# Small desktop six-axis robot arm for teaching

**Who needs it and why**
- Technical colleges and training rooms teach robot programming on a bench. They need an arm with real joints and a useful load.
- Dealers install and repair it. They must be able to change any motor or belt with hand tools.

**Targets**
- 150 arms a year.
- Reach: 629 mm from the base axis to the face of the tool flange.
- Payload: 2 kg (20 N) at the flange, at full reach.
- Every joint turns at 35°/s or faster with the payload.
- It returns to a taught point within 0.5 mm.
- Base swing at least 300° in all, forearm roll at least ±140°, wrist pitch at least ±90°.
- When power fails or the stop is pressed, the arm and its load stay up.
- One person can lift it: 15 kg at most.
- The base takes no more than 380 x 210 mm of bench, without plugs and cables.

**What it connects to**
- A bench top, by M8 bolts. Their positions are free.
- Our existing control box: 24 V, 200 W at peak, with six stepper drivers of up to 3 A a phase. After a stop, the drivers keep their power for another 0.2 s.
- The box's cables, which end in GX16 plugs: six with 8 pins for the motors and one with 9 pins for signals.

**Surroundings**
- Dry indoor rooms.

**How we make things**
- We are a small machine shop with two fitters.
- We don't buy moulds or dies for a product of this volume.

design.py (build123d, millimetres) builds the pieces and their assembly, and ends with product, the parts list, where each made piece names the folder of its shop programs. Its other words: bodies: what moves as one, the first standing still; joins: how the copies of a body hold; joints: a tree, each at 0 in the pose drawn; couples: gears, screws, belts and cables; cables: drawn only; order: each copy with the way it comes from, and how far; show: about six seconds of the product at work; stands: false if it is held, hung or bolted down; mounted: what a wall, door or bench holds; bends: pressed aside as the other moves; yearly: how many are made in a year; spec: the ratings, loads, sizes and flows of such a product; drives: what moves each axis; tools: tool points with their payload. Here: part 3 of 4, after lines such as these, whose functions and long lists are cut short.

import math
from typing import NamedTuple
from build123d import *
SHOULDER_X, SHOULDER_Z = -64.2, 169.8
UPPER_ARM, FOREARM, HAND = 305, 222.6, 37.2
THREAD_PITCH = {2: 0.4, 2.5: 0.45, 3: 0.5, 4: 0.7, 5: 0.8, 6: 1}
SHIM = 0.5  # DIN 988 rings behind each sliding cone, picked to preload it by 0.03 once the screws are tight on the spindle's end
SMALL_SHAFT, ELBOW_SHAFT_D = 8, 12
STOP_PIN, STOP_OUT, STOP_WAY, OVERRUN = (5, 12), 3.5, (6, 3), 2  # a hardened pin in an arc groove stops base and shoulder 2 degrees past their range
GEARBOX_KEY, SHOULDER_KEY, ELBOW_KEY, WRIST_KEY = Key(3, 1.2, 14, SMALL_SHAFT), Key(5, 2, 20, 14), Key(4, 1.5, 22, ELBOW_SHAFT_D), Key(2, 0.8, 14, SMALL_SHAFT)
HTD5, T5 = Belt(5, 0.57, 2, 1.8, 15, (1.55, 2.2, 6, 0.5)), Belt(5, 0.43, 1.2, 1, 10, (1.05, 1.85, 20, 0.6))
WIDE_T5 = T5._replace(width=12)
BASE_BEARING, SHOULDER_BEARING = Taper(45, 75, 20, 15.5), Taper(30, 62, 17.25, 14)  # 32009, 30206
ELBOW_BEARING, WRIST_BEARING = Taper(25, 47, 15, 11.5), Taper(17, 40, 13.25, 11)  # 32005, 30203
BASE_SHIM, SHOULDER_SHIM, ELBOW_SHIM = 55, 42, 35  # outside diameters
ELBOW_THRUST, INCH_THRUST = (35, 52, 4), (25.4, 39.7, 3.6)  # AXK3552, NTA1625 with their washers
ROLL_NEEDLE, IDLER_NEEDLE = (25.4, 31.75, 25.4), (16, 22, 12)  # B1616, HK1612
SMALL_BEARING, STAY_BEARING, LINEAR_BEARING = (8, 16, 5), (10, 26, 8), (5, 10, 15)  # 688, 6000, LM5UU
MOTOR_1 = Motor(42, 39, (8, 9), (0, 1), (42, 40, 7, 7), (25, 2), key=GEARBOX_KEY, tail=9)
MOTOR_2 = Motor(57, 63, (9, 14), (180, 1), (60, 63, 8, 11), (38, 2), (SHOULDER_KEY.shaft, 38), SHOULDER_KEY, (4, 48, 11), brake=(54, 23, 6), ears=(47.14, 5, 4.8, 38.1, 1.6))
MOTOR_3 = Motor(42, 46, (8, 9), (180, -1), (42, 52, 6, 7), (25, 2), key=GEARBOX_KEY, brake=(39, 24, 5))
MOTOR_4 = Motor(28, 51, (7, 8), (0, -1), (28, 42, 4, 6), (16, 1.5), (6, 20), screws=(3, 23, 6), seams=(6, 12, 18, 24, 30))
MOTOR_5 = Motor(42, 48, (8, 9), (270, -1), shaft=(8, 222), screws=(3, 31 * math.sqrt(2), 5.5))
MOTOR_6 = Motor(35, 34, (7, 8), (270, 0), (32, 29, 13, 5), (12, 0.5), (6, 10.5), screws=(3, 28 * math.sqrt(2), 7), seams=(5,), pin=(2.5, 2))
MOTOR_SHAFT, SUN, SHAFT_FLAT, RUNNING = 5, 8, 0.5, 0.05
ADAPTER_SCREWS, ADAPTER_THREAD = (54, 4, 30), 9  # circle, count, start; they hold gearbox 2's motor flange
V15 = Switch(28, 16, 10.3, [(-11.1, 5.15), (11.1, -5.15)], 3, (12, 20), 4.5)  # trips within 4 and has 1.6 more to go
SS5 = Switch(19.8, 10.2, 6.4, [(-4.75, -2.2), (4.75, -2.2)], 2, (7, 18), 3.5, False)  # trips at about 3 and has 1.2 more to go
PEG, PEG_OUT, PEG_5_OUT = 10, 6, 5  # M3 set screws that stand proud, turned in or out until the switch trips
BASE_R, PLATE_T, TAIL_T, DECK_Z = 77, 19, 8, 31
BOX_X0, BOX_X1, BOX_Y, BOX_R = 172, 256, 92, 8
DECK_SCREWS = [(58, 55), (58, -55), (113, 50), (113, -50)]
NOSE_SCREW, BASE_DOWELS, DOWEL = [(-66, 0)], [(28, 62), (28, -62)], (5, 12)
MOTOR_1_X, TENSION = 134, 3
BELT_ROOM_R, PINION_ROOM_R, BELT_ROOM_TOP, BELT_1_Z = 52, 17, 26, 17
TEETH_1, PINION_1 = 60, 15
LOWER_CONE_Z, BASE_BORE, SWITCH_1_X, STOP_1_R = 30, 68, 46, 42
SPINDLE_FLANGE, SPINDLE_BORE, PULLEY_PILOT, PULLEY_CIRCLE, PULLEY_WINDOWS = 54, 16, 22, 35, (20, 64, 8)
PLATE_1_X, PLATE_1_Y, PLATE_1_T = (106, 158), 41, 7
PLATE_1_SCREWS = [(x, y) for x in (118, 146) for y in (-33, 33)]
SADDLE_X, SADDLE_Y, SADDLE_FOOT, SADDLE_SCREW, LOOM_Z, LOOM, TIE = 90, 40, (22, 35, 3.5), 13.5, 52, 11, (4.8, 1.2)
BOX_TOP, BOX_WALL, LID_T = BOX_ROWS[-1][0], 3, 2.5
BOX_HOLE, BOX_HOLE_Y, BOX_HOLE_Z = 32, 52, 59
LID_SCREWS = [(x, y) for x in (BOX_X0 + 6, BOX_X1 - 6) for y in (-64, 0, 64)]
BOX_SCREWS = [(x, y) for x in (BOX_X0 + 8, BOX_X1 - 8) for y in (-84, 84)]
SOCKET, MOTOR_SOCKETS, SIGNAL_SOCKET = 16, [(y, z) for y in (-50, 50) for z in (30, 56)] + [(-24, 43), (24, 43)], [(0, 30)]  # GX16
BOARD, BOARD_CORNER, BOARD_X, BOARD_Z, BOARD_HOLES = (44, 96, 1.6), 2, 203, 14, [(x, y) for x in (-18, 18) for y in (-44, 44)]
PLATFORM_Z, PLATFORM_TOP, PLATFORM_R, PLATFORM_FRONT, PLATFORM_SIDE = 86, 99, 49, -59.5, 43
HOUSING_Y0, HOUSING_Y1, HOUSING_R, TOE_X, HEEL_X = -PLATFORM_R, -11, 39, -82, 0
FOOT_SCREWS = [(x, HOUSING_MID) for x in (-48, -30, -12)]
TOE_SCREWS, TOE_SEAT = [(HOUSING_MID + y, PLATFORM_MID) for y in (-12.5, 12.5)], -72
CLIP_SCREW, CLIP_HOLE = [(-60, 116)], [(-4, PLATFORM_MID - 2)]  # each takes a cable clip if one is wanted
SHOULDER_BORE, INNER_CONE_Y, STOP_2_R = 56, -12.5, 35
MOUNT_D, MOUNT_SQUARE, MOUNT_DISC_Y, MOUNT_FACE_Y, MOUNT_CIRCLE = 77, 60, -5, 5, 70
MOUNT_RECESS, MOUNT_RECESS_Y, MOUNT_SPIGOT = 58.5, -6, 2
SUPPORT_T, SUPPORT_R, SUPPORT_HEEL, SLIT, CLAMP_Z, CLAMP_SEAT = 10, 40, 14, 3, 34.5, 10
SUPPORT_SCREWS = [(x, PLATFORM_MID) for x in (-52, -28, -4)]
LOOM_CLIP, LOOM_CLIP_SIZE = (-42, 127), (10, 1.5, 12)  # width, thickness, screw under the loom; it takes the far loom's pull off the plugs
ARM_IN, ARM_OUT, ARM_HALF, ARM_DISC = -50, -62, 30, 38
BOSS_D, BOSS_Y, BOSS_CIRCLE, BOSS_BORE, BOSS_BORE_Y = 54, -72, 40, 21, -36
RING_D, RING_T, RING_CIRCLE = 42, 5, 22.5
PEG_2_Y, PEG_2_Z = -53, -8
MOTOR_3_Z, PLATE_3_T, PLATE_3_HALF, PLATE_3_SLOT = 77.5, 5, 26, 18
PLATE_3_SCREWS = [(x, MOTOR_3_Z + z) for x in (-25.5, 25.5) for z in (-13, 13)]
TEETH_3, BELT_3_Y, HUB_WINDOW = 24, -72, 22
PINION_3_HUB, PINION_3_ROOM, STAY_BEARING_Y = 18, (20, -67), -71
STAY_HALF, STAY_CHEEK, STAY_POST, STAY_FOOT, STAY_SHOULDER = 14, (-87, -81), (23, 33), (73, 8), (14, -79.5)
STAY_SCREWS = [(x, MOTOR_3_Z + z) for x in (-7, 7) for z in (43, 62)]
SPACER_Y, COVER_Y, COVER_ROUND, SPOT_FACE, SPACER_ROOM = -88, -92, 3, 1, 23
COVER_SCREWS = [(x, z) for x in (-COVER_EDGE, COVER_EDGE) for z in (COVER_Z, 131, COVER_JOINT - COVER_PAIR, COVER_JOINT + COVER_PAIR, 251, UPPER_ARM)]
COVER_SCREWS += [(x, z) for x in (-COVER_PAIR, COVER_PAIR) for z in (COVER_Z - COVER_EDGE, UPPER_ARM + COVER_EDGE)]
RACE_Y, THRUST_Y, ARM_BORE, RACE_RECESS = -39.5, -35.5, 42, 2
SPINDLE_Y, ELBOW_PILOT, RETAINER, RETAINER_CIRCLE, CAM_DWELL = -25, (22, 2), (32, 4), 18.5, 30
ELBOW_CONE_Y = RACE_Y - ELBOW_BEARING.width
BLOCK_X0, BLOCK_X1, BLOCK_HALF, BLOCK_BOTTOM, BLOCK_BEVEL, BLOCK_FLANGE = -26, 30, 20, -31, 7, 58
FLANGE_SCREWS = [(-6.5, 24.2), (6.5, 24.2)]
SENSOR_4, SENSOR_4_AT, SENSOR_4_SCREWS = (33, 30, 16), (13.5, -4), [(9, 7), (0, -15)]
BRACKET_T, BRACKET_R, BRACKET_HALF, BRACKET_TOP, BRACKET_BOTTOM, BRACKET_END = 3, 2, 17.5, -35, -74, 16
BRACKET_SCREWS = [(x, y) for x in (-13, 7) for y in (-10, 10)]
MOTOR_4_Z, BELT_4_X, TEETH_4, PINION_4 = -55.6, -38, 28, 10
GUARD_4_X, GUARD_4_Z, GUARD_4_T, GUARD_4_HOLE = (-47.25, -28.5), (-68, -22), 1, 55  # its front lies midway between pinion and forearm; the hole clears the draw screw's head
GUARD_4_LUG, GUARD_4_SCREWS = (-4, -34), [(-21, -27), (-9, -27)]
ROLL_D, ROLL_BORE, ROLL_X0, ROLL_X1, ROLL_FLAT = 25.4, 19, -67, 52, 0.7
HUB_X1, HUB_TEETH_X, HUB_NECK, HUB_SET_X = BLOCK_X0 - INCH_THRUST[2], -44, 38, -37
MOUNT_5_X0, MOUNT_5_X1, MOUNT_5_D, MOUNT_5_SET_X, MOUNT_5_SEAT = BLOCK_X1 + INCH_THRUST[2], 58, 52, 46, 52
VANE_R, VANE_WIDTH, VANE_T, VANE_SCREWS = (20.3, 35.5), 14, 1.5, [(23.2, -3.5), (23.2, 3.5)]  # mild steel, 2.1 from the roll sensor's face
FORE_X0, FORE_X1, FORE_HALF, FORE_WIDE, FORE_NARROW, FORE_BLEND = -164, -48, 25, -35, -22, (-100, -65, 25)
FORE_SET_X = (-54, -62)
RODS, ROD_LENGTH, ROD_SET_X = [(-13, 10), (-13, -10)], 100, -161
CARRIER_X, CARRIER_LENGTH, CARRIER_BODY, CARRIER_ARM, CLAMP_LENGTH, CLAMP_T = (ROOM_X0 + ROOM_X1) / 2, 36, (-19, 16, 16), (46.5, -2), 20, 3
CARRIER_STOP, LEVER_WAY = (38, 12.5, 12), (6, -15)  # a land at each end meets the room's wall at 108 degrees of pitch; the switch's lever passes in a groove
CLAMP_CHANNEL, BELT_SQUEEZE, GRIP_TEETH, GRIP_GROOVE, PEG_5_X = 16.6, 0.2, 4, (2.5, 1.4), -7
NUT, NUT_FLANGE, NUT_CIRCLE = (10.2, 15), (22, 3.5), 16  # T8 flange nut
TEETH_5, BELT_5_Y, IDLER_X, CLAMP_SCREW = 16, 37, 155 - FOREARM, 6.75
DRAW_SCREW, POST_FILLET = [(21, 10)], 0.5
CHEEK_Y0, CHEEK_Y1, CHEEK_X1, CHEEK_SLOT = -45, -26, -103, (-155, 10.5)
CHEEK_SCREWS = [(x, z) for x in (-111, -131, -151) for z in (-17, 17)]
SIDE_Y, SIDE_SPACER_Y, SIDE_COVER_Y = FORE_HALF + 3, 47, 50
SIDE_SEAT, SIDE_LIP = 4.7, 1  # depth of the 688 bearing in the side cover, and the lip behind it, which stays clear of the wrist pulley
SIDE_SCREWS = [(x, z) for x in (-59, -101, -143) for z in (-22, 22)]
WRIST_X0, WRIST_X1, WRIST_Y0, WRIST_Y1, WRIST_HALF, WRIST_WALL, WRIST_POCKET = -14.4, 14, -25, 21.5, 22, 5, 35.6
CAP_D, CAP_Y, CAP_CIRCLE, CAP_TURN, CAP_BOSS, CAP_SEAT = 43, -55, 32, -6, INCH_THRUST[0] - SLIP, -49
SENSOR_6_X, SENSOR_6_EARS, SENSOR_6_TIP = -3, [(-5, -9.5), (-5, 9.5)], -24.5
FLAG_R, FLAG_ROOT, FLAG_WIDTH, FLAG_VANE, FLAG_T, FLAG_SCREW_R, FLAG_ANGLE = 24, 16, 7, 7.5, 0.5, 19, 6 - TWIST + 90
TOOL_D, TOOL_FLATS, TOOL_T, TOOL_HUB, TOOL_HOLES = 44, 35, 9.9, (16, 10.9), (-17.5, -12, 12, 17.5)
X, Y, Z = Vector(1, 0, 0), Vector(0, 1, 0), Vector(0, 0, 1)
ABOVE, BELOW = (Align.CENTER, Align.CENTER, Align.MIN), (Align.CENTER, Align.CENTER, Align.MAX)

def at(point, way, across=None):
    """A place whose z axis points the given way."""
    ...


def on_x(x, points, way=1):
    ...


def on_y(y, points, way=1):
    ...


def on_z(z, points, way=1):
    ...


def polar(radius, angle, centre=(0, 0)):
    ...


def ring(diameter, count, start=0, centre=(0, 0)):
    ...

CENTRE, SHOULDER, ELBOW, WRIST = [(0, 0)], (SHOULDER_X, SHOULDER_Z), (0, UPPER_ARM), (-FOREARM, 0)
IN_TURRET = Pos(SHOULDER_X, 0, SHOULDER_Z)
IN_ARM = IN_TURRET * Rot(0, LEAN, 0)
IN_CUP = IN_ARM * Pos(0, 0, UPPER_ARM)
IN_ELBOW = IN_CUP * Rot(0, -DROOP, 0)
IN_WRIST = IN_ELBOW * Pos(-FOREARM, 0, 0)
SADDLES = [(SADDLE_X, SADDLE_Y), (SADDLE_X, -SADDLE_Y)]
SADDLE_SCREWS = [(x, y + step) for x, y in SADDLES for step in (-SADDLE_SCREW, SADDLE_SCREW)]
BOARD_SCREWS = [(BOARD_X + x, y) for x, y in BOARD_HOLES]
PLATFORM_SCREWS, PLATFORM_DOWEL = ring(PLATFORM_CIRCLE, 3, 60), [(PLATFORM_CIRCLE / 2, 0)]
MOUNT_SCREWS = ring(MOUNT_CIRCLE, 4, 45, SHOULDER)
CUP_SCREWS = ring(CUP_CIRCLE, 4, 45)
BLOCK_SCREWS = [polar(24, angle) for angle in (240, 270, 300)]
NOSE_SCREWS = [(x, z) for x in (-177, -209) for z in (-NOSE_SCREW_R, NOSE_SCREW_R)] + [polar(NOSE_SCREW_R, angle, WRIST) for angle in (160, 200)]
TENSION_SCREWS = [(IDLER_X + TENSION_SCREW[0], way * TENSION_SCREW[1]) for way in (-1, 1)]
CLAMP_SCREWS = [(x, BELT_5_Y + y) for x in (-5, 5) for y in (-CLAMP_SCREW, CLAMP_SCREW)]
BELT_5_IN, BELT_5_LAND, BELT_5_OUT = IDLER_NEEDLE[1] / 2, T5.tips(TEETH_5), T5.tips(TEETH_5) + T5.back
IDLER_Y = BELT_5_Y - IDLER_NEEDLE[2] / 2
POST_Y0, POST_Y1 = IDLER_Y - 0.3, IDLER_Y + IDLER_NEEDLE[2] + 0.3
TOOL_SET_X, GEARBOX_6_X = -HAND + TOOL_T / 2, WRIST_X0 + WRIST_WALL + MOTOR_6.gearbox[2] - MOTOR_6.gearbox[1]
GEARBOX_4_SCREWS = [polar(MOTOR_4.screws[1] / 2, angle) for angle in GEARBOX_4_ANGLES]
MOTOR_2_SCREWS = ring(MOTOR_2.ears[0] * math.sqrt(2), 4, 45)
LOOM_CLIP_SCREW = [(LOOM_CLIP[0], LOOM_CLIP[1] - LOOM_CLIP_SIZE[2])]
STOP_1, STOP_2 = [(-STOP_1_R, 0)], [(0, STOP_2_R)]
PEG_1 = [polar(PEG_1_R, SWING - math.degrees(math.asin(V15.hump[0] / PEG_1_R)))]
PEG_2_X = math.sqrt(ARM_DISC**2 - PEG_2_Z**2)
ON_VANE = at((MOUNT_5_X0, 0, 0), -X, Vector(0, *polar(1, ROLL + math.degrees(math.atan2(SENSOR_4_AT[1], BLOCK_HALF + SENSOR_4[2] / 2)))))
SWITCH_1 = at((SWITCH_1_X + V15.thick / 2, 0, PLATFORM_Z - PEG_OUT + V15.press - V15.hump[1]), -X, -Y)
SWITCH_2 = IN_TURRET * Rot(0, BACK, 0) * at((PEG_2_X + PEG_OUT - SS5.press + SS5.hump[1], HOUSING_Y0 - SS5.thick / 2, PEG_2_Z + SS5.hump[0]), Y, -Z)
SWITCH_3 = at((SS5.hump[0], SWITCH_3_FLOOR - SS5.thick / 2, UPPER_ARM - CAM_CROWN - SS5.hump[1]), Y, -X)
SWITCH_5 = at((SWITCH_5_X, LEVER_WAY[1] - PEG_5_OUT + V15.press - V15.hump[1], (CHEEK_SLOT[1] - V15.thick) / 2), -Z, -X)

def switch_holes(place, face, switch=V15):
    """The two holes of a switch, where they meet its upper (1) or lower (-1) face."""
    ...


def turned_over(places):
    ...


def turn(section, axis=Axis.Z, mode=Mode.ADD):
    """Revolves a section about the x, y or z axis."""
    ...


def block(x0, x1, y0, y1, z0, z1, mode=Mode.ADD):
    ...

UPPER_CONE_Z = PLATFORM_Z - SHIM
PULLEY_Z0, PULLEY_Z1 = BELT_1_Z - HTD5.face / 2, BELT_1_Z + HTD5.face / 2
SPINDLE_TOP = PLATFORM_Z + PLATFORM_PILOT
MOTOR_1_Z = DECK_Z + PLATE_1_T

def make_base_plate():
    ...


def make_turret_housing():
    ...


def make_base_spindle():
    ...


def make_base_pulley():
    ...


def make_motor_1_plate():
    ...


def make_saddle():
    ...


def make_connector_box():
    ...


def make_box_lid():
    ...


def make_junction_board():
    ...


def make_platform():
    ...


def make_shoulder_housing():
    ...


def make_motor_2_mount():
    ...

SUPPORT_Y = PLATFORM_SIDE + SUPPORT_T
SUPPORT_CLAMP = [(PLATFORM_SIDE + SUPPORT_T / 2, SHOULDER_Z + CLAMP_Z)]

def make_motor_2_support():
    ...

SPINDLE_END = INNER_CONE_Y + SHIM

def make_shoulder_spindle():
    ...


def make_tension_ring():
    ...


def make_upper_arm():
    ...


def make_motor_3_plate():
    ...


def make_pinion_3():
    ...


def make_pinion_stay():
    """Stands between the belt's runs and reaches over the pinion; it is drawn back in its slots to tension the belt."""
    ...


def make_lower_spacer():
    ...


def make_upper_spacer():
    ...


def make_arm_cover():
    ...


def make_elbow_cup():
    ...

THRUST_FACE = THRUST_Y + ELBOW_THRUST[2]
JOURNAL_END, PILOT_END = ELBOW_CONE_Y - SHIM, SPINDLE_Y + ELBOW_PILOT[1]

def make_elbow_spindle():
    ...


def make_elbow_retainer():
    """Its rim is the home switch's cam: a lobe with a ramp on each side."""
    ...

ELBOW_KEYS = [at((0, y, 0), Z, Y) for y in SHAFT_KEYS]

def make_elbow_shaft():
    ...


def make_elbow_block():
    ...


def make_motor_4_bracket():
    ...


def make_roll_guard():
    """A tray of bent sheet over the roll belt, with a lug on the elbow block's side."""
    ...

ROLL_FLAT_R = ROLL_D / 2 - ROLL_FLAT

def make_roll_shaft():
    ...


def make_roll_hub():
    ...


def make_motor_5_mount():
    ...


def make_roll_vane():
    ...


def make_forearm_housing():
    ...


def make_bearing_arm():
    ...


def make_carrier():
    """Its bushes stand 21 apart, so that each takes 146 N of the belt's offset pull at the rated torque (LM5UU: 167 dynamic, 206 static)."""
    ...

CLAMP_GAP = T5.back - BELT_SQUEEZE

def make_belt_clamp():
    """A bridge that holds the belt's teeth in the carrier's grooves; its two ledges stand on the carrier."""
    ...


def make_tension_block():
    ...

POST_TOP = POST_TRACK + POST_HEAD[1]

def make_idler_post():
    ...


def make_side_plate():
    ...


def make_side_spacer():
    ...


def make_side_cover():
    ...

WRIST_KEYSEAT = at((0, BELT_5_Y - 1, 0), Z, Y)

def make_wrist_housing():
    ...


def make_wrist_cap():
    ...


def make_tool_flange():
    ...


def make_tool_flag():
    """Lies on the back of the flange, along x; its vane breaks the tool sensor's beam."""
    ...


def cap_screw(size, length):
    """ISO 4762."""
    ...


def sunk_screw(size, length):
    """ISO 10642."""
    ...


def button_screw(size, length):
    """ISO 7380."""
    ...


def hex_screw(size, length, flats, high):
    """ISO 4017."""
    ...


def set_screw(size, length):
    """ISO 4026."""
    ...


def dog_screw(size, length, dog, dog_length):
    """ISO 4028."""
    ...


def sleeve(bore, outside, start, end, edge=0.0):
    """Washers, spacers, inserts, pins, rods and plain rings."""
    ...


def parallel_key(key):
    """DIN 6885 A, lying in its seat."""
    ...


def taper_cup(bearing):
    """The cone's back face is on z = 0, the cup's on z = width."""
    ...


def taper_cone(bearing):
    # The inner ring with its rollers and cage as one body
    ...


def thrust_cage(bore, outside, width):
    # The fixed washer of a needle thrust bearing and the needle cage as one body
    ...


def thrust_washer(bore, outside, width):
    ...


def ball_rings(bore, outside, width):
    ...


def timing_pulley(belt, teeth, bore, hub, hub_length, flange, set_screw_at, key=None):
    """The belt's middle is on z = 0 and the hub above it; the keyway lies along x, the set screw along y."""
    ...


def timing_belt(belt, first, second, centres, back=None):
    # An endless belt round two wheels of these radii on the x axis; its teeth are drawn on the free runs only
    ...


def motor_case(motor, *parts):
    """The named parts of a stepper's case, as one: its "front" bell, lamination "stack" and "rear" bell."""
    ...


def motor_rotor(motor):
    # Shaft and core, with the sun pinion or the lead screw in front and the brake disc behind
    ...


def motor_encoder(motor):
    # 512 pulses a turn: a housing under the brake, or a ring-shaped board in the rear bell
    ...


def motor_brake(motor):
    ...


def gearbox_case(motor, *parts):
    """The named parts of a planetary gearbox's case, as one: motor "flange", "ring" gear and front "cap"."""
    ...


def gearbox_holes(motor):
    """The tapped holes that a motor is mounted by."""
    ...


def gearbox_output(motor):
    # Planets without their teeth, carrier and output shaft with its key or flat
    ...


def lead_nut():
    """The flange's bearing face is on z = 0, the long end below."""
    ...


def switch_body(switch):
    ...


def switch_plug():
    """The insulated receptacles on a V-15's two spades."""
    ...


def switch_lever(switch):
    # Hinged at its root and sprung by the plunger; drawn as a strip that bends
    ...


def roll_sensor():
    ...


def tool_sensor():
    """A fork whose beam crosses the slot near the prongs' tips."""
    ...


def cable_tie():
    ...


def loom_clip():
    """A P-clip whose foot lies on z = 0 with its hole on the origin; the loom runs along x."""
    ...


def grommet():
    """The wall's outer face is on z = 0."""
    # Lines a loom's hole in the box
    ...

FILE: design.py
def panel_socket(pins):
    """GX16: the flange bears on z = 0, the plug's barrel points up."""
    with BuildPart() as socket:
        turn([(0, -13), (5.5, -13), (5.5, -9), (SOCKET / 2, -9), (SOCKET / 2, 0), (9.5, 0), (9.5, 2), (SOCKET / 2, 2), (SOCKET / 2, 8, 0.4), (6.3, 8), (6.3, 0), (0, 0)])
        block(-1, 1, 5.3, 6.5, 0, 8)
        with Locations(*on_z(0, ring(7.5, pins - 1) + CENTRE)):
            Cylinder(0.5, 6, align=ABOVE)
    return socket.part


def socket_nut():
    with BuildPart() as nut:
        with BuildSketch():
            RegularPolygon(9.5, 6, major_radius=False)
            Circle(SOCKET / 2, mode=Mode.SUBTRACT)
        extrude(amount=3)
    return nut.part


# ================================================================ assembly
FIXED = Location()
AT_MOTOR_1 = at((MOTOR_1_X, 0, MOTOR_1_Z), -Z)
ON_SHOULDER = at((0, MOUNT_FACE_Y, 0), -Y, Z)
AT_MOTOR_2, AT_OUTPUT_2 = IN_TURRET * ON_SHOULDER, IN_ARM * ON_SHOULDER
AT_MOTOR_3 = IN_ARM * at((0, ARM_IN + PLATE_3_T, MOTOR_3_Z), -Y, Z)
AT_MOTOR_4 = IN_ELBOW * at((BLOCK_X0 + BRACKET_T, 0, MOTOR_4_Z), -X, Z)
AT_MOTOR_5 = IN_ELBOW * at((MOUNT_5_X1, 0, 0), -X, Z)
AT_MOTOR_6 = IN_WRIST * at((GEARBOX_6_X, 0, 0), -X, Y)
AT_PINION_1 = at((MOTOR_1_X, 0, BELT_1_Z), Z)
IN_DRIVE_3 = IN_ARM * Pos(0, 0, MOTOR_3_Z)
STAY_SEAT = IN_DRIVE_3 * at((0, STAY_BEARING_Y, 0), -Y)
AT_PULLEY_3 = IN_ELBOW * at((0, BELT_3_Y, 0), -Y, Z)
AT_PINION_4 = IN_ELBOW * at((BELT_4_X, 0, MOTOR_4_Z), X, -Z)
AT_PULLEY_5 = IN_WRIST * at((0, BELT_5_Y, 0), -Y, Z)
AT_CARRIER = IN_ELBOW * Pos(CARRIER_X, 0, 0)
AT_NUT = AT_CARRIER * at((CARRIER_LENGTH / 2, 0, 0), X)
AT_BOX = Pos(BOX_X0, 0, TAIL_T)
BASE_SEATS = [at((0, 0, LOWER_CONE_Z), Z), at((0, 0, UPPER_CONE_Z), -Z)]
SHOULDER_SEATS = [IN_TURRET * at((0, ARM_IN, 0), Y), IN_TURRET * at((0, INNER_CONE_Y, 0), -Y)]
INCH_SEATS = [IN_ELBOW * at((BLOCK_X0, 0, 0), -X), IN_ELBOW * at((BLOCK_X1, 0, 0), X), IN_WRIST * at((0, CHEEK_Y0, 0), -Y)]
SMALL_SEATS = [IN_ELBOW * at((FORE_X0, 0, 0), X), IN_WRIST * at((0, SIDE_COVER_Y - SIDE_SEAT, 0), Y)]
SWITCHES = [SWITCH_1, IN_ELBOW * SWITCH_5]
PEGS = [*on_z(PLATFORM_Z - PEG_OUT, PEG_1, -1), IN_ARM * at((PEG_2_X + PEG_OUT, PEG_2_Y, PEG_2_Z), X), AT_CARRIER * at((PEG_5_X, LEVER_WAY[1] - PEG_5_OUT, 0), -Y)]
STOP_PINS = [*on_z(PLATFORM_Z - STOP_OUT, STOP_1), *[IN_ARM * place for place in on_y(ARM_IN + STOP_OUT, STOP_2, -1)]]
AT_LOOM_CLIP = on_y(SUPPORT_Y, LOOM_CLIP_SCREW)[0] * Rot(0, 0, 180)
AT_FLAG = IN_WRIST * at((TOOL_T - HAND, 0, 0), X, Vector(0, *polar(1, FLAG_ANGLE)))
STAY_FOOT_Y = ARM_OUT - STAY_FOOT[1]
SLOT_WASHERS = [*on_z(MOTOR_1_Z, PLATE_1_SCREWS), *[IN_ARM * place for place in on_y(ARM_IN + PLATE_3_T, PLATE_3_SCREWS) + on_y(STAY_FOOT_Y, STAY_SCREWS, -1)]]
HUB_SET_Z, WASHER_T = (12.5, 12, 9.7, 0), 0.8  # set screws of pulleys 1, 3, 4 and 5, from the belt's middle


def copies(piece, places, frame=FIXED):
    return [frame * place * piece for place in places]


def radial(pulley, height, tip, length):
    """The place of a set screw whose tip is so far from a pulley's axis."""
    return [pulley * at((0, tip + length, height), Y)]


if __name__ == "__main__":
    small_inner, small_outer = ball_rings(*SMALL_BEARING)
    stay_inner, stay_outer = ball_rings(*STAY_BEARING)
    assembly = Compound(children=[
        FIXED * make_base_plate(),  # Base plate-1
        FIXED * make_turret_housing(),  # Turret housing-1
        *copies(sunk_screw(5, 30), on_z(0, DECK_SCREWS, -1)),  # Deck screw
        *copies(sunk_screw(5, 25), on_z(0, NOSE_SCREW, -1)),  # Deck front screw
        *copies(sleeve(0, DOWEL[0], 0, DOWEL[1], 0.4), on_z(PLATE_T - DOWEL[1] / 2, BASE_DOWELS) + on_z(SPINDLE_TOP - DOWEL[1] / 2, PLATFORM_DOWEL)),  # Dowel
        *copies(taper_cup(BASE_BEARING), BASE_SEATS),  # Base bearing cup
        *copies(taper_cone(BASE_BEARING), BASE_SEATS),  # Base bearing cone
        Pos(0, 0, UPPER_CONE_Z) * sleeve(BASE_BEARING.bore + 0.1, BASE_SHIM, 0, SHIM),  # Base shim-1
        FIXED * make_base_spindle(),  # Base spindle-1
        FIXED * make_base_pulley(),  # Base pulley-1
        *copies(sunk_screw(5, 25), on_z(PULLEY_Z0, ring(PULLEY_CIRCLE, 4), -1)),  # Pulley screw
        Pos(MOTOR_1_X, 0, DECK_Z) * make_motor_1_plate(),  # Motor 1 plate-1
        *copies(sleeve(4.3, 9, 0, WASHER_T), SLOT_WASHERS),  # Slot washer
        *copies(cap_screw(4, 16), on_z(MOTOR_1_Z + WASHER_T, PLATE_1_SCREWS)),  # Plate 1 screw
        *copies(sunk_screw(4, 12), on_z(PLATE_1_T, ring(MOTOR_1.screws[1], 4)), AT_MOTOR_1),  # Gearbox 1 screw
        AT_MOTOR_1 * motor_case(MOTOR_1, "front", "stack", "rear"),  # Motor 1 stator-1
        AT_MOTOR_1 * motor_rotor(MOTOR_1),  # Motor 1 rotor-1
        AT_MOTOR_1 * motor_encoder(MOTOR_1),  # Motor 1 encoder-1
        AT_MOTOR_1 * gearbox_case(MOTOR_1, "flange"),  # Gearbox 1 flange-1
        AT_MOTOR_1 * gearbox_case(MOTOR_1, "ring"),  # Gearbox 1 ring-1
        AT_MOTOR_1 * gearbox_case(MOTOR_1, "cap"),  # Gearbox 1 cap-1
        AT_MOTOR_1 * gearbox_output(MOTOR_1),  # Gearbox 1 output-1
        AT_PINION_1 * timing_pulley(HTD5, PINION_1, SMALL_SHAFT, 16, 9, 28, HUB_SET_Z[0], GEARBOX_KEY),  # Pinion 1-1
        *copies(set_screw(3, 4), radial(AT_PINION_1, HUB_SET_Z[0], SMALL_SHAFT / 2, 4)),  # Pinion 1 set screw
        Pos(0, 0, BELT_1_Z) * timing_belt(HTD5, HTD5.tips(TEETH_1), HTD5.tips(PINION_1), MOTOR_1_X),  # Base belt-1
        *copies(make_saddle(), on_z(DECK_Z, SADDLES)),  # Saddle
        *copies(button_screw(3, 8), on_z(DECK_Z + SADDLE_FOOT[2], SADDLE_SCREWS)),  # Saddle screw
        *copies(cable_tie(), on_z(DECK_Z, SADDLES)),  # Cable tie
        AT_BOX * make_connector_box(),  # Connector box-1
        *copies(grommet(), on_x(BOX_X0, [(-BOX_HOLE_Y, BOX_HOLE_Z), (BOX_HOLE_Y, BOX_HOLE_Z)], -1)),  # Grommet
        Pos(BOX_X0, 0, BOX_TOP) * make_box_lid(),  # Box lid-1
        *copies(sleeve(4, 5, -6, 0), on_z(TAIL_T, BOX_SCREWS, -1)),  # Box insert
        *copies(sunk_screw(4, 16), on_z(0, BOX_SCREWS, -1)),  # Box screw
        *copies(sleeve(3, 4, -4, 0), on_z(BOX_TOP, LID_SCREWS)),  # Lid insert
        *copies(button_screw(3, 8), on_z(BOX_TOP + LID_T, LID_SCREWS)),  # Lid screw

        *copies(panel_socket(8), on_x(BOX_X1, MOTOR_SOCKETS)),  # Motor socket
        *copies(panel_socket(9), on_x(BOX_X1, SIGNAL_SOCKET)),  # Signal socket
        *copies(socket_nut(), on_x(BOX_X1 - BOX_WALL, MOTOR_SOCKETS + SIGNAL_SOCKET, -1)),  # Socket nut
        Pos(BOARD_X, 0, BOARD_Z) * make_junction_board(),  # Junction board-1
        *copies(sleeve(3.2, 6, 0, BOARD_Z - TAIL_T), on_z(TAIL_T, BOARD_SCREWS)),  # Board spacer
        *copies(button_screw(3, 12), on_z(BOARD_Z + BOARD[2], BOARD_SCREWS)),  # Board screw
        *copies(switch_body(V15), SWITCHES),  # Home switch
        *copies(switch_lever(V15), SWITCHES),  # Switch lever
        *copies(switch_plug(), SWITCHES),  # Switch plug
        *copies(button_screw(3, 16), turned_over(switch_holes(SWITCH_1, -1))),  # Switch screw
        SWITCH_2 * switch_body(SS5),  # Shoulder switch-1
        SWITCH_2 * switch_lever(SS5),  # Shoulder switch lever-1
        *copies(cap_screw(2, 10), turned_over(switch_holes(SWITCH_2, -1, SS5))),  # Shoulder switch screw
        *copies(set_screw(3, PEG), PEGS),  # Home peg
        *copies(sleeve(0, STOP_PIN[0], 0, STOP_PIN[1], 0.4), STOP_PINS),  # Stop pin
        FIXED * make_platform(),  # Platform-1
        *copies(sunk_screw(6, 20), on_z(PLATFORM_TOP, PLATFORM_SCREWS)),  # Platform screw
        FIXED * make_shoulder_housing(),  # Shoulder housing-1
        *copies(sunk_screw(6, 25), on_z(PLATFORM_Z, FOOT_SCREWS, -1)),  # Foot screw
        *copies(cap_screw(5, 25), on_x(TOE_SEAT, TOE_SCREWS, -1)),  # Toe screw
        *copies(cap_screw(3, 6), on_y(HOUSING_Y1, CLIP_SCREW)),  # Clip screw
        *copies(taper_cup(SHOULDER_BEARING), SHOULDER_SEATS),  # Shoulder bearing cup
        *copies(taper_cone(SHOULDER_BEARING), SHOULDER_SEATS),  # Shoulder bearing cone
        IN_TURRET * at((0, INNER_CONE_Y, 0), Y) * sleeve(SHOULDER_BEARING.bore + 0.1, SHOULDER_SHIM, 0, SHIM),  # Shoulder shim-1
        IN_TURRET * make_motor_2_mount(),  # Motor 2 mount-1
        *copies(cap_screw(4, 25), on_y(MOUNT_FACE_Y, MOUNT_SCREWS)),  # Mount screw
        *copies(sunk_screw(4, 20), on_z(MOUNT_FACE_Y - MOUNT_RECESS_Y, ring(MOTOR_2.screws[1], 4)), AT_MOTOR_2),  # Gearbox 2 screw
        FIXED * make_motor_2_support(),  # Motor 2 support-1
        *copies(sunk_screw(5, 20), on_y(SUPPORT_Y, SUPPORT_SCREWS)),  # Support screw
        *copies(cap_screw(3, 20), on_x(SHOULDER_X - CLAMP_SEAT, SUPPORT_CLAMP, -1)),  # Support clamp screw
        AT_LOOM_CLIP * loom_clip(),  # Loom clip-1
        AT_LOOM_CLIP * Pos(0, 0, 2 * LOOM_CLIP_SIZE[1]) * button_screw(4, 10),  # Loom clip screw-1
        AT_MOTOR_2 * motor_case(MOTOR_2, "stack"),  # Motor 2 stator-1
        AT_MOTOR_2 * motor_case(MOTOR_2, "front"),  # Motor 2 front bell-1
        AT_MOTOR_2 * motor_case(MOTOR_2, "rear"),  # Motor 2 rear bell-1
        AT_MOTOR_2 * motor_rotor(MOTOR_2),  # Motor 2 rotor-1
        AT_MOTOR_2 * motor_encoder(MOTOR_2),  # Motor 2 encoder-1
        AT_MOTOR_2 * motor_brake(MOTOR_2),  # Motor 2 brake-1
        AT_MOTOR_2 * gearbox_case(MOTOR_2, "flange"),  # Gearbox 2 flange-1
        AT_MOTOR_2 * gearbox_case(MOTOR_2, "ring"),  # Gearbox 2 ring-1
        AT_MOTOR_2 * gearbox_case(MOTOR_2, "cap"),  # Gearbox 2 cap-1
        AT_OUTPUT_2 * gearbox_output(MOTOR_2),  # Gearbox 2 output-1
        *copies(sunk_screw(3, 16), on_z(-MOTOR_2.gearbox[1], ring(*ADAPTER_SCREWS), -1), AT_MOTOR_2),  # Adapter screw
        *copies(cap_screw(5, 12), on_z(-MOTOR_2.gearbox[1] - MOTOR_2.ears[1], MOTOR_2_SCREWS, -1), AT_MOTOR_2),  # Motor 2 screw
        IN_ARM * make_shoulder_spindle(),  # Shoulder spindle-1
        IN_ARM * make_upper_arm(),  # Upper arm-1
        *copies(sunk_screw(4, 20), on_y(BOSS_Y, ring(BOSS_CIRCLE, 8), -1), IN_ARM),  # Boss screw
        IN_ARM * Pos(0, SPINDLE_END, 0) * make_tension_ring(),  # Tension ring-1
        *copies(sunk_screw(3, 12), on_y(SPINDLE_END + RING_T, ring(RING_CIRCLE, 4, 45)), IN_ARM),  # Ring screw
        IN_ARM * at((0, ARM_IN, MOTOR_3_Z), Y) * make_motor_3_plate(),  # Motor 3 plate-1
        *copies(cap_screw(4, 16), on_y(ARM_IN + PLATE_3_T + WASHER_T, PLATE_3_SCREWS), IN_ARM),  # Plate 3 screw
        *copies(sunk_screw(4, 10), on_z(PLATE_3_T, ring(MOTOR_3.screws[1], 4)), AT_MOTOR_3),  # Gearbox 3 screw
        AT_MOTOR_3 * motor_case(MOTOR_3, "front", "stack", "rear"),  # Motor 3 stator-1
        AT_MOTOR_3 * motor_rotor(MOTOR_3),  # Motor 3 rotor-1
        AT_MOTOR_3 * motor_encoder(MOTOR_3),  # Motor 3 encoder-1
        AT_MOTOR_3 * motor_brake(MOTOR_3),  # Motor 3 brake-1
        AT_MOTOR_3 * gearbox_case(MOTOR_3, "flange"),  # Gearbox 3 flange-1
        AT_MOTOR_3 * gearbox_case(MOTOR_3, "ring"),  # Gearbox 3 ring-1
        AT_MOTOR_3 * gearbox_case(MOTOR_3, "cap"),  # Gearbox 3 cap-1
        AT_MOTOR_3 * gearbox_output(MOTOR_3),  # Gearbox 3 output-1
        IN_DRIVE_3 * make_pinion_3(),  # Pinion 3-1
        IN_DRIVE_3 * at((0, PINION_3_ROOM[1], 0), -Y) * sleeve(3.2, 12, 0, WASHER_T),  # Pinion 3 washer-1
        IN_DRIVE_3 * at((0, PINION_3_ROOM[1] - WASHER_T, 0), -Y) * cap_screw(3, 10),  # Pinion 3 screw-1
        STAY_SEAT * stay_outer,  # Stay bearing outer-1
        STAY_SEAT * stay_inner,  # Stay bearing inner-1
        IN_DRIVE_3 * make_pinion_stay(),  # Pinion stay-1
        *copies(cap_screw(4, 16), on_y(STAY_FOOT_Y - WASHER_T, STAY_SCREWS, -1), IN_ARM),  # Stay screw
        IN_DRIVE_3 * at((0, BELT_3_Y, 0), Y, Z) * timing_belt(HTD5, HTD5.tips(TEETH_3), HTD5.tips(TEETH_3), UPPER_ARM - MOTOR_3_Z),  # Elbow belt-1
        IN_ARM * make_lower_spacer(),  # Lower spacer-1
        IN_ARM * make_upper_spacer(),  # Upper spacer-1
        IN_ARM * make_arm_cover(),  # Arm cover-1
        *copies(button_screw(3, 35), on_y(COVER_Y + SPOT_FACE, COVER_SCREWS, -1), IN_ARM),  # Cover screw
        IN_ARM * SWITCH_3 * switch_body(SS5),  # Elbow switch-1
        IN_ARM * SWITCH_3 * switch_lever(SS5),  # Elbow switch lever-1
        *copies(cap_screw(2, 10), turned_over(switch_holes(SWITCH_3, -1, SS5)), IN_ARM),  # Elbow switch screw
        IN_CUP * make_elbow_cup(),  # Elbow cup-1
        *copies(sunk_screw(3, 20), on_y(ARM_OUT, CUP_SCREWS, -1), IN_CUP),  # Cup screw
        IN_CUP * at((0, ELBOW_CONE_Y, 0), Y) * taper_cup(ELBOW_BEARING),  # Elbow bearing cup-1
        IN_CUP * at((0, ELBOW_CONE_Y, 0), Y) * taper_cone(ELBOW_BEARING),  # Elbow bearing cone-1
        IN_CUP * at((0, JOURNAL_END, 0), Y) * sleeve(ELBOW_BEARING.bore + 0.1, ELBOW_SHIM, 0, SHIM),  # Elbow shim-1
        IN_CUP * at((0, THRUST_Y, 0), Y) * thrust_cage(*ELBOW_THRUST),  # Elbow thrust cage-1
        IN_CUP * at((0, THRUST_Y, 0), Y) * thrust_washer(*ELBOW_THRUST),  # Elbow thrust washer-1
        IN_ELBOW * make_elbow_spindle(),  # Elbow spindle-1
        IN_ELBOW * Pos(0, JOURNAL_END, 0) * make_elbow_retainer(),  # Elbow retainer-1
        *copies(cap_screw(3, 10), on_y(JOURNAL_END - RETAINER[1], ring(RETAINER_CIRCLE, 4, 45), -1), IN_ELBOW),  # Retainer screw
        IN_ELBOW * make_elbow_shaft(),  # Elbow shaft-1
        *copies(parallel_key(ELBOW_KEY), ELBOW_KEYS, IN_ELBOW),  # Key
        AT_PULLEY_3 * timing_pulley(HTD5, TEETH_3, ELBOW_SHAFT_D, 22, 6, 42, HUB_SET_Z[1], ELBOW_KEY),  # Elbow pulley-1
        *copies(set_screw(3, 5), radial(AT_PULLEY_3, HUB_SET_Z[1], ELBOW_SHAFT_D / 2, 5)),  # Elbow pulley set screw
        IN_ELBOW * make_elbow_block(),  # Elbow block-1
        *copies(sunk_screw(4, 12), on_y(THRUST_FACE, BLOCK_SCREWS, -1), IN_ELBOW),  # Block screw
        *copies(sunk_screw(3, 10), on_y(-BLOCK_HALF, FLANGE_SCREWS), IN_ELBOW),  # Block flange screw
        *copies(sleeve(ROLL_NEEDLE[0] + 0.03, ROLL_NEEDLE[1], -ROLL_NEEDLE[2], 0, 0.4), INCH_SEATS[:2]),  # Roll needle bearing
        *copies(thrust_cage(*INCH_THRUST), INCH_SEATS),  # Thrust cage
        *copies(thrust_washer(*INCH_THRUST), INCH_SEATS),  # Thrust washer
        IN_ELBOW * roll_sensor(),  # Roll sensor-1
        *copies(button_screw(3, 20), on_y(BLOCK_HALF + SENSOR_4[2], SENSOR_4_SCREWS), IN_ELBOW),  # Roll sensor screw
        IN_ELBOW * make_motor_4_bracket(),  # Motor 4 bracket-1
        *copies(sleeve(3.2, 6, 0, BLOCK_BOTTOM - BRACKET_TOP), on_z(BRACKET_TOP, BRACKET_SCREWS), IN_ELBOW),  # Bracket spacer
        *copies(cap_screw(3, 12), on_z(BRACKET_TOP - BRACKET_T, BRACKET_SCREWS, -1), IN_ELBOW),  # Bracket screw
        *copies(button_screw(3, 8), on_z(BRACKET_T, GEARBOX_4_SCREWS), AT_MOTOR_4),  # Gearbox 4 screw
        AT_MOTOR_4 * motor_case(MOTOR_4, "front", "stack", "rear"),  # Motor 4 stator-1
        AT_MOTOR_4 * motor_rotor(MOTOR_4),  # Motor 4 rotor-1
        AT_MOTOR_4 * motor_encoder(MOTOR_4),  # Motor 4 encoder-1
        AT_MOTOR_4 * gearbox_case(MOTOR_4, "flange", "ring", "cap"),  # Gearbox 4 case-1
        AT_MOTOR_4 * gearbox_output(MOTOR_4),  # Gearbox 4 output-1
        AT_PINION_4 * timing_pulley(WIDE_T5, PINION_4, MOTOR_4.shaft[0], 12, 4.5, 17, HUB_SET_Z[2]),  # Pinion 4-1
        *copies(set_screw(3, 3), radial(AT_PINION_4, HUB_SET_Z[2], MOTOR_4.shaft[0] / 2 - SHAFT_FLAT, 3)),  # Pinion 4 set screw
        IN_ELBOW * at((BELT_4_X, 0, 0), X, -Z) * timing_belt(WIDE_T5, T5.tips(TEETH_4), T5.tips(PINION_4), -MOTOR_4_Z),  # Roll belt-1
        IN_ELBOW * make_roll_guard(),  # Roll guard-1
        *copies(button_screw(3, 6), on_y(BLOCK_HALF + GUARD_4_T, GUARD_4_SCREWS), IN_ELBOW),  # Guard screw
        IN_ELBOW * make_roll_shaft(),  # Roll shaft-1
        IN_ELBOW * make_roll_hub(),  # Roll hub-1
        *copies(set_screw(5, 8), on_z(ROLL_FLAT_R + 8, [(HUB_SET_X, 0)]), IN_ELBOW),  # Hub set screw
        IN_ELBOW * make_motor_5_mount(),  # Motor 5 mount-1
        IN_ELBOW * ON_VANE * make_roll_vane(),  # Roll vane-1
        *copies(button_screw(2.5, 6), on_z(VANE_T, VANE_SCREWS), IN_ELBOW * ON_VANE),  # Vane screw
        *copies(set_screw(4, 12), on_z(ROLL_FLAT_R + 12, [(x, 0) for x in (*FORE_SET_X, MOUNT_5_SET_X)]) + on_y(ROLL_D / 2 + 12, [(MOUNT_5_SET_X, 0)]), IN_ELBOW),  # Roll set screw
        *copies(cap_screw(3, 10), on_x(MOUNT_5_SEAT, ring(MOTOR_5.screws[1], 4, 45), -1), IN_ELBOW),  # Motor 5 screw
        AT_MOTOR_5 * motor_case(MOTOR_5, "stack"),  # Motor 5 stator-1
        AT_MOTOR_5 * motor_case(MOTOR_5, "front"),  # Motor 5 front bell-1
        AT_MOTOR_5 * motor_case(MOTOR_5, "rear"),  # Motor 5 rear bell-1
        AT_MOTOR_5 * motor_rotor(MOTOR_5),  # Lead screw-1
        AT_MOTOR_5 * motor_encoder(MOTOR_5),  # Motor 5 encoder-1
        IN_ELBOW * make_forearm_housing(),  # Forearm housing-1
        *copies(small_outer, SMALL_SEATS),  # Small bearing outer
        *copies(small_inner, SMALL_SEATS),  # Small bearing inner
        *copies(sleeve(0, LINEAR_BEARING[0], 0, ROD_LENGTH, 0.3), on_x(FORE_X0, RODS), IN_ELBOW),  # Guide rod
        *copies(set_screw(3, 10), [at((ROD_SET_X, y, z + math.copysign(LINEAR_BEARING[0] / 2 + 10, z)), Z * z) for y, z in RODS], IN_ELBOW),  # Rod set screw
        AT_CARRIER * make_carrier(),  # Carrier-1
        *copies(sleeve(LINEAR_BEARING[0] + 0.03, LINEAR_BEARING[1], 0, LINEAR_BEARING[2], 0.2), on_x(CARRIER_LENGTH / 2, RODS, -1) + on_x(-CARRIER_LENGTH / 2, RODS), AT_CARRIER),  # Linear bearing
        AT_NUT * lead_nut(),  # Lead nut-1
        *copies(button_screw(3, 10), on_z(NUT_FLANGE[1], ring(NUT_CIRCLE, 4, 45)), AT_NUT),  # Nut screw
        AT_CARRIER * Pos(0, BELT_5_Y, BELT_5_LAND) * make_belt_clamp(),  # Belt clamp-1
        *copies(button_screw(2.5, 8), on_z(BELT_5_LAND + CLAMP_GAP + CLAMP_T, CLAMP_SCREWS), AT_CARRIER),  # Belt clamp screw
        IN_ELBOW * Pos(IDLER_X, 0, 0) * make_tension_block(),  # Tension block-1
        *copies(button_screw(3, 12), on_y(FORE_HALF, TENSION_SCREWS), IN_ELBOW),  # Tension block screw
        *copies(hex_screw(3, 16, 5.5, 2), on_x(FORE_X1, DRAW_SCREW), IN_ELBOW),  # Draw screw
        IN_ELBOW * Pos(IDLER_X, POST_Y0, 0) * make_idler_post(),  # Idler post-1
        IN_ELBOW * at((IDLER_X, POST_Y0 + POST_TOP, 0), Y) * sunk_screw(4, 20),  # Idler post screw-1
        IN_ELBOW * at((IDLER_X, IDLER_Y, 0), Y) * sleeve(IDLER_NEEDLE[0] + 0.03, IDLER_NEEDLE[1], 0, IDLER_NEEDLE[2], 0.3),  # Idler-1
        IN_WRIST * at((0, BELT_5_Y, 0), Y) * timing_belt(T5, T5.tips(TEETH_5), BELT_5_IN, FOREARM + IDLER_X, (BELT_5_OUT, BELT_5_OUT)),  # Wrist belt-1
        IN_ELBOW * make_side_plate(),  # Side plate-1
        IN_ELBOW * make_side_spacer(),  # Side spacer-1
        IN_ELBOW * make_side_cover(),  # Side cover-1
        *copies(button_screw(2.5, 30), on_y(SIDE_COVER_Y, SIDE_SCREWS), IN_ELBOW),  # Side screw
        *copies(button_screw(2.5, 25), on_y(SIDE_COVER_Y, NOSE_SCREWS), IN_ELBOW),  # Side front screw
        IN_ELBOW * make_bearing_arm(),  # Bearing arm-1
        *copies(sunk_screw(4, 20), on_y(CHEEK_Y0, CHEEK_SCREWS, -1), IN_ELBOW),  # Bearing arm screw
        *copies(cap_screw(3, 16), switch_holes(SWITCH_5, 1), IN_ELBOW),  # Pitch switch screw
        IN_WRIST * at((0, WRIST_Y0, 0), -Y) * taper_cup(WRIST_BEARING),  # Wrist bearing cup-1
        IN_WRIST * at((0, WRIST_Y0, 0), -Y) * taper_cone(WRIST_BEARING),  # Wrist bearing cone-1
        IN_WRIST * make_wrist_housing(),  # Wrist housing-1
        IN_WRIST * make_wrist_cap(),  # Wrist cap-1
        IN_WRIST * at((0, CAP_SEAT, 0), -Y) * cap_screw(6, 16),  # Wrist cap screw-1
        *copies(set_screw(4, 5), on_y(CHEEK_Y0 - INCH_THRUST[2] - 5, ring(CAP_CIRCLE, 6, CAP_TURN), -1), IN_WRIST),  # Preload screw
        IN_WRIST * WRIST_KEYSEAT * parallel_key(WRIST_KEY),  # Wrist key-1
        AT_PULLEY_5 * timing_pulley(T5, TEETH_5, SMALL_SHAFT, 18, 9, 27.5, HUB_SET_Z[3], WRIST_KEY),  # Wrist pulley-1
        *copies(set_screw(3, 6), radial(AT_PULLEY_5, HUB_SET_Z[3], SMALL_SHAFT / 2, 6)),  # Wrist pulley set screw
        *copies(button_screw(3, 10), on_x(WRIST_X0, ring(MOTOR_6.screws[1], 4, 45), -1), IN_WRIST),  # Gearbox 6 screw
        AT_MOTOR_6 * motor_case(MOTOR_6, "front", "stack", "rear"),  # Motor 6 stator-1
        AT_MOTOR_6 * motor_rotor(MOTOR_6),  # Motor 6 rotor-1
        AT_MOTOR_6 * motor_encoder(MOTOR_6),  # Motor 6 encoder-1
        AT_MOTOR_6 * gearbox_case(MOTOR_6, "flange", "ring", "cap"),  # Gearbox 6 case-1
        AT_MOTOR_6 * gearbox_output(MOTOR_6),  # Gearbox 6 output-1
        IN_WRIST * tool_sensor(),  # Tool sensor-1
        *copies(button_screw(2.5, 6), on_z(WRIST_HALF + 2.5, SENSOR_6_EARS), IN_WRIST),  # Tool sensor screw
        IN_WRIST * Pos(-HAND, 0, 0) * make_tool_flange(),  # Tool flange-1
        IN_WRIST * at((TOOL_SET_X, 0, SHAFT_FLAT - MOTOR_6.shaft[0] / 2 - 8), -Z) * dog_screw(4, 10, *MOTOR_6.pin),  # Tool set screw-1
        AT_FLAG * make_tool_flag(),  # Tool flag-1
        AT_FLAG * Pos(FLAG_SCREW_R, 0, FLAG_T) * button_screw(2.5, 5),  # Flag screw-1
    ])


# ================================================================ product
def where(frame, *point):
    return [round(v, 3) for v in (frame * Pos(*point)).position]


def toward(frame, way):
    return [round(v, 6) for v in (frame * Pos(way)).position - frame.position]


def names(*pieces):
    """Copies by name: "Key-2" is that copy, "Platform" the only one, ("Foot screw", 3) all three."""
    found = []
    for piece in pieces:
        if isinstance(piece, tuple):
            found += [f"{piece[0]}-{k + 1}" for k in range(piece[1])]
        else:
            found.append(piece if piece.rpartition("-")[2].isdigit() else piece + "-1")
    return found


def made(material, finish, *pieces):
    return {piece: {"folder": piece.lower().replace(" ", "_"), "material": material, "finish": finish} for piece in pieces}


def standard(finish, table):
    return {piece: {"bought": name, "finish": finish} for piece, name in table.items()}


def unit(name, material, parts):
    """The parts of one bought unit: {piece: (grams, finish, threads)}."""
    return {piece: {"bought": name, "material": material, "grams": grams, "finish": finish, **({"threads": rest[0]} if rest else {})} for piece, (grams, finish, *rest) in parts.items()}


def tapped(places, size, depth, pitch=None, male=False):
    return [{"male": male, "d": size, "pitch": pitch or THREAD_PITCH[size], "from": where(place, 0, 0, 0), "to": where(place, 0, 0, -depth)} for place in places]


def mounting(motor):
    return tapped(gearbox_holes(motor), motor.screws[0], motor.screws[2])


def hub_thread(height, hub, bore):
    return tapped(on_y(hub / 2, [(0, height)]), 3, (hub - bore) / 2)


SILVER, STEEL, BLACK, WHITE, BOARD_GREEN = "anodised aluminium", "steel", "black paint", "white plastic", "green plastic"
pieces = {
    **made("aluminium 6061-T6", SILVER, "Base plate", "Turret housing", "Base spindle", "Base pulley", "Motor 1 plate", "Platform", "Shoulder housing", "Motor 2 mount",
           "Motor 2 support", "Tension ring", "Upper arm", "Motor 3 plate", "Pinion stay", "Elbow cup", "Elbow retainer", "Elbow block", "Roll hub", "Motor 5 mount", "Forearm housing",
           "Bearing arm", "Carrier", "Belt clamp", "Tension block", "Side plate", "Wrist cap", "Tool flange"),
    **made("aluminium 7075-T6", SILVER, "Shoulder spindle", "Elbow spindle", "Wrist housing"),
    **made("alloy steel 42CrMo4", "blackened steel", "Elbow shaft", "Pinion 3"),  # from quenched and tempered bar
    **made("stainless steel 304", "stainless steel", "Tool flag"),
    **made("case-hardening steel 16MnCr5", STEEL, "Roll shaft", "Idler post"),
    **made("steel DC01", BLACK, "Motor 4 bracket", "Roll guard", "Roll vane"),
    **made("PA12", WHITE, "Connector box", "Box lid", "Lower spacer", "Upper spacer", "Arm cover", "Side spacer", "Side cover"),
    **made("PA12", "black plastic", "Saddle"),
    **made("FR4", BOARD_GREEN, "Junction board"),
    **standard("stainless steel", {
        "Deck screw": "ISO10642 M5x30", "Deck front screw": "ISO10642 M5x25", "Pulley screw": "ISO10642 M5x25", "Plate 1 screw": "ISO4762 M4x16",
        "Gearbox 1 screw": "ISO10642 M4x12", "Saddle screw": "ISO7380 M3x8", "Box screw": "ISO10642 M4x16", "Lid screw": "ISO7380 M3x8", "Board screw": "ISO7380 M3x12",
        "Switch screw": "ISO7380 M3x16", "Shoulder switch screw": "ISO4762 M2x10", "Vane screw": "ISO7380 M2.5x6", "Platform screw": "ISO10642 M6x20", "Foot screw": "ISO10642 M6x25", "Toe screw": "ISO4762 M5x25",
        "Clip screw": "ISO4762 M3x6", "Mount screw": "ISO4762 M4x25", "Gearbox 2 screw": "ISO10642 M4x20", "Support screw": "ISO10642 M5x20",
        "Support clamp screw": "ISO4762 M3x20", "Boss screw": "ISO10642 M4x20", "Ring screw": "ISO10642 M3x12", "Plate 3 screw": "ISO4762 M4x16",
        "Gearbox 3 screw": "ISO10642 M4x10", "Pinion 3 screw": "ISO4762 M3x10", "Cover screw": "ISO7380 M3x35", "Stay screw": "ISO4762 M4x16", "Cup screw": "ISO10642 M3x20",
        "Retainer screw": "ISO4762 M3x10", "Block screw": "ISO10642 M4x12", "Block flange screw": "ISO10642 M3x10", "Roll sensor screw": "ISO7380 M3x20",
        "Bracket screw": "ISO4762 M3x12", "Gearbox 4 screw": "ISO7380 M3x8", "Guard screw": "ISO7380 M3x6", "Motor 5 screw": "ISO4762 M3x10", "Nut screw": "ISO7380 M3x10",
        "Belt clamp screw": "ISO7380 M2.5x8", "Tension block screw": "ISO7380 M3x12", "Draw screw": "ISO4017 M3x16", "Idler post screw": "ISO10642 M4x20",
        "Side screw": "ISO7380 M2.5x30", "Side front screw": "ISO7380 M2.5x25", "Bearing arm screw": "ISO10642 M4x20", "Pitch switch screw": "ISO4762 M3x16",
        "Gearbox 6 screw": "ISO7380 M3x10", "Tool sensor screw": "ISO7380 M2.5x6", "Flag screw": "ISO7380 M2.5x5", "Slot washer": "ISO7089 M4", "Dowel": "ISO2338 5x12",
        "Adapter screw": "ISO10642 M3x16", "Motor 2 screw": "ISO4762 M5x12", "Loom clip screw": "ISO7380 M4x10", "Elbow switch screw": "ISO4762 M2x10"}),
    **standard("blackened steel", {
        "Pinion 1 set screw": "ISO4026 M3x4", "Elbow pulley set screw": "ISO4026 M3x5", "Pinion 4 set screw": "ISO4026 M3x3", "Hub set screw": "ISO4026 M5x8",
        "Roll set screw": "ISO4026 M4x12", "Rod set screw": "ISO4026 M3x10", "Wrist cap screw": "ISO4762 M6x16", "Preload screw": "ISO4026 M4x5",
        "Wrist pulley set screw": "ISO4026 M3x6", "Home peg": "ISO4026 M3x10"}),
    **standard("brass", {"Box insert": "INSERT M4x6", "Lid insert": "INSERT M3x4"}),
    **standard(STEEL, {"Small bearing outer": "BEARING 688", "Small bearing inner": "BEARING 688", "Stay bearing outer": "BEARING 6000", "Stay bearing inner": "BEARING 6000"}),
    **unit("dog point set screw ISO 4028 M4x10", "steel", {"Tool set screw": (0.7, "blackened steel", tapped(on_z(0, CENTRE), 4, 8, male=True))}),
    **unit("NEMA 17 stepper motor 24 V 1.7 A 0.4 N m with encoder and planetary gearbox 10:1", "steel", {
        "Motor 1 stator": (215, BLACK), "Motor 1 rotor": (60, STEEL), "Motor 1 encoder": (5, BOARD_GREEN), "Gearbox 1 flange": (30, SILVER), "Gearbox 1 ring": (90, BLACK),
        "Gearbox 1 cap": (25, SILVER, mounting(MOTOR_1)), "Gearbox 1 output": (85, STEEL)}),

    **unit("NEMA 23 stepper motor 24 V 2.8 A 1.2 N m with encoder, power-off brake 24 V 5 W and planetary gearbox 50:1", "steel", {
        "Motor 2 stator": (430, BLACK), "Motor 2 front bell": (55, SILVER), "Motor 2 rear bell": (75, SILVER), "Motor 2 rotor": (200, STEEL), "Motor 2 encoder": (15, "black plastic"),
        "Motor 2 brake": (280, "nickel"), "Gearbox 2 flange": (65, SILVER, tapped(on_z(-MOTOR_2.gearbox[1], MOTOR_2_SCREWS, -1), 5, MOTOR_2.gearbox[2])),
        "Gearbox 2 ring": (380, BLACK, tapped(on_z(MOTOR_2.gearbox[2] - MOTOR_2.gearbox[1], ring(*ADAPTER_SCREWS), -1), 3, ADAPTER_THREAD)),
        "Gearbox 2 cap": (85, SILVER, mounting(MOTOR_2)), "Gearbox 2 output": (470, STEEL)}),
    **unit("NEMA 17 stepper motor 24 V 1.7 A 0.44 N m with encoder, power-off brake 24 V 3.5 W and planetary gearbox 50:1", "steel", {
        "Motor 3 stator": (255, BLACK), "Motor 3 rotor": (75, STEEL), "Motor 3 encoder": (8, "black plastic"), "Motor 3 brake": (150, "nickel"), "Gearbox 3 flange": (28, SILVER),
        "Gearbox 3 ring": (140, BLACK), "Gearbox 3 cap": (25, SILVER, mounting(MOTOR_3)), "Gearbox 3 output": (147, STEEL, tapped(on_z(MOTOR_3.shaft[1], CENTRE), 3, 10))}),
    **unit("NEMA 11 stepper motor 24 V 0.67 A 0.1 N m with encoder and planetary gearbox 13.73:1", "steel", {
        "Motor 4 stator": (145, BLACK), "Motor 4 rotor": (40, STEEL), "Motor 4 encoder": (3, BOARD_GREEN), "Gearbox 4 case": (70, STEEL, mounting(MOTOR_4)), "Gearbox 4 output": (50, STEEL)}),
    **unit("NEMA 17 stepper motor 24 V 1.7 A 0.44 N m with encoder, Tr8x8 lead screw and acetal nut", "steel", {
        "Motor 5 stator": (215, BLACK), "Motor 5 front bell": (30, SILVER, tapped(on_z(0, ring(MOTOR_5.screws[1], 4, 45)), 3, MOTOR_5.screws[2])),
        "Motor 5 rear bell": (30, SILVER), "Lead screw": (150, STEEL), "Motor 5 encoder": (5, BOARD_GREEN), "Lead nut": (3, "black plastic")}),
    **unit("NEMA 14 stepper motor 24 V 0.8 A 0.125 N m with encoder and planetary gearbox 19.2:1", "steel", {
        "Motor 6 stator": (130, BLACK), "Motor 6 rotor": (35, STEEL), "Motor 6 encoder": (4, BOARD_GREEN), "Gearbox 6 case": (85, STEEL, mounting(MOTOR_6)), "Gearbox 6 output": (28, STEEL)}),
    **unit("tapered roller bearing 32009, 45 x 75 x 20", "steel", {"Base bearing cup": (115, STEEL), "Base bearing cone": (220, STEEL)}),
    **unit("tapered roller bearing 30206, 30 x 62 x 17.25", "steel", {"Shoulder bearing cup": (85, STEEL), "Shoulder bearing cone": (145, STEEL)}),
    **unit("tapered roller bearing 32005, 25 x 47 x 15", "steel", {"Elbow bearing cup": (40, STEEL), "Elbow bearing cone": (72, STEEL)}),
    **unit("tapered roller bearing 30203, 17 x 40 x 13.25", "steel", {"Wrist bearing cup": (30, STEEL), "Wrist bearing cone": (48, STEEL)}),
    **unit("needle thrust bearing AXK3552 with two AS washers", "steel", {"Elbow thrust cage": (19, STEEL), "Elbow thrust washer": (9, STEEL)}),
    **unit("needle thrust bearing NTA1625 with two TRA washers", "steel", {"Thrust cage": (11, STEEL), "Thrust washer": (4.5, STEEL)}),
    **unit("drawn cup needle bearing B1616, 25.4 x 31.75 x 25.4", "steel", {"Roll needle bearing": (42, STEEL)}),
    **unit("drawn cup needle bearing HK1612, 16 x 22 x 12", "steel", {"Idler": (12, STEEL)}),
    **unit("shim washer DIN 988 45 x 55 x 0.5", "steel", {"Base shim": (3.1, STEEL)}),
    **unit("shim washer DIN 988 30 x 42 x 0.5", "steel", {"Shoulder shim": (2.7, STEEL)}),
    **unit("shim washer DIN 988 25 x 35 x 0.5", "steel", {"Elbow shim": (1.8, STEEL)}),
    **unit("linear ball bearing LM5UU", "steel", {"Linear bearing": (4, STEEL)}),
    **unit("hardened and ground shaft 5 h6 x 100", "steel", {"Guide rod": (15.4, "chrome")}),
    **unit("hardened dowel pin ISO 8734 A 5 m6 x 12", "steel", {"Stop pin": (1.8, STEEL)}),
    **unit("parallel key DIN 6885 A 4 x 4 x 22", "steel", {"Key": (2.6, STEEL)}),
    **unit("parallel key DIN 6885 A 2 x 2 x 14", "steel", {"Wrist key": (0.4, STEEL)}),
    **unit("plain washer 3.2 x 12 x 0.8", "steel", {"Pinion 3 washer": (0.7, STEEL)}),
    **unit("brass spacer 3.2 x 6 x 6", "brass", {"Board spacer": (1, "brass")}),
    **unit("brass spacer 3.2 x 6 x 4", "brass", {"Bracket spacer": (0.7, "brass")}),
    **unit("timing pulley HTD 5M 15 teeth, bore 8 with keyway", "aluminium", {"Pinion 1": (19, SILVER, hub_thread(HUB_SET_Z[0], 16, SMALL_SHAFT))}),
    **unit("timing pulley HTD 5M 24 teeth, aluminium 7075, bore 12 with keyway", "aluminium", {"Elbow pulley": (50, SILVER, hub_thread(HUB_SET_Z[1], 22, ELBOW_SHAFT_D))}),
    **unit("timing pulley T5 10 teeth, bore 6", "aluminium", {"Pinion 4": (6, SILVER, hub_thread(HUB_SET_Z[2], 12, MOTOR_4.shaft[0]))}),
    **unit("timing pulley T5 16 teeth, bore 8 with keyway", "aluminium", {"Wrist pulley": (19, SILVER, hub_thread(HUB_SET_Z[3], 21, SMALL_SHAFT))}),
    **unit("timing belt HTD 465-5M-15, polyurethane with steel cords", "rubber", {"Base belt": (30, "black rubber")}),
    **unit("timing belt HTD 575-5M-15, polyurethane with steel cords", "rubber", {"Elbow belt": (37, "black rubber")}),
    **unit("timing belt T5-210-12, polyurethane with steel cords", "rubber", {"Roll belt": (6, "black rubber")}),
    **unit("timing belt T5-390-10, polyurethane with steel cords", "rubber", {"Wrist belt": (9, "black rubber")}),
    **unit("lever microswitch V-15, 30 V 4 A, with insulated receptacles", "PBT", {"Home switch": (6, "black plastic"), "Switch lever": (0.5, STEEL), "Switch plug": (1, WHITE)}),
    **unit("subminiature lever microswitch SS-5, 30 V 3 A", "PBT", {
        "Shoulder switch": (1.6, WHITE), "Shoulder switch lever": (0.3, "blackened steel"), "Elbow switch": (1.6, WHITE), "Elbow switch lever": (0.3, "blackened steel")}),
    **unit("inductive proximity sensor, block type, flush, range 4 mm, 24 V NPN", "ABS", {"Roll sensor": (22, "black plastic")}),
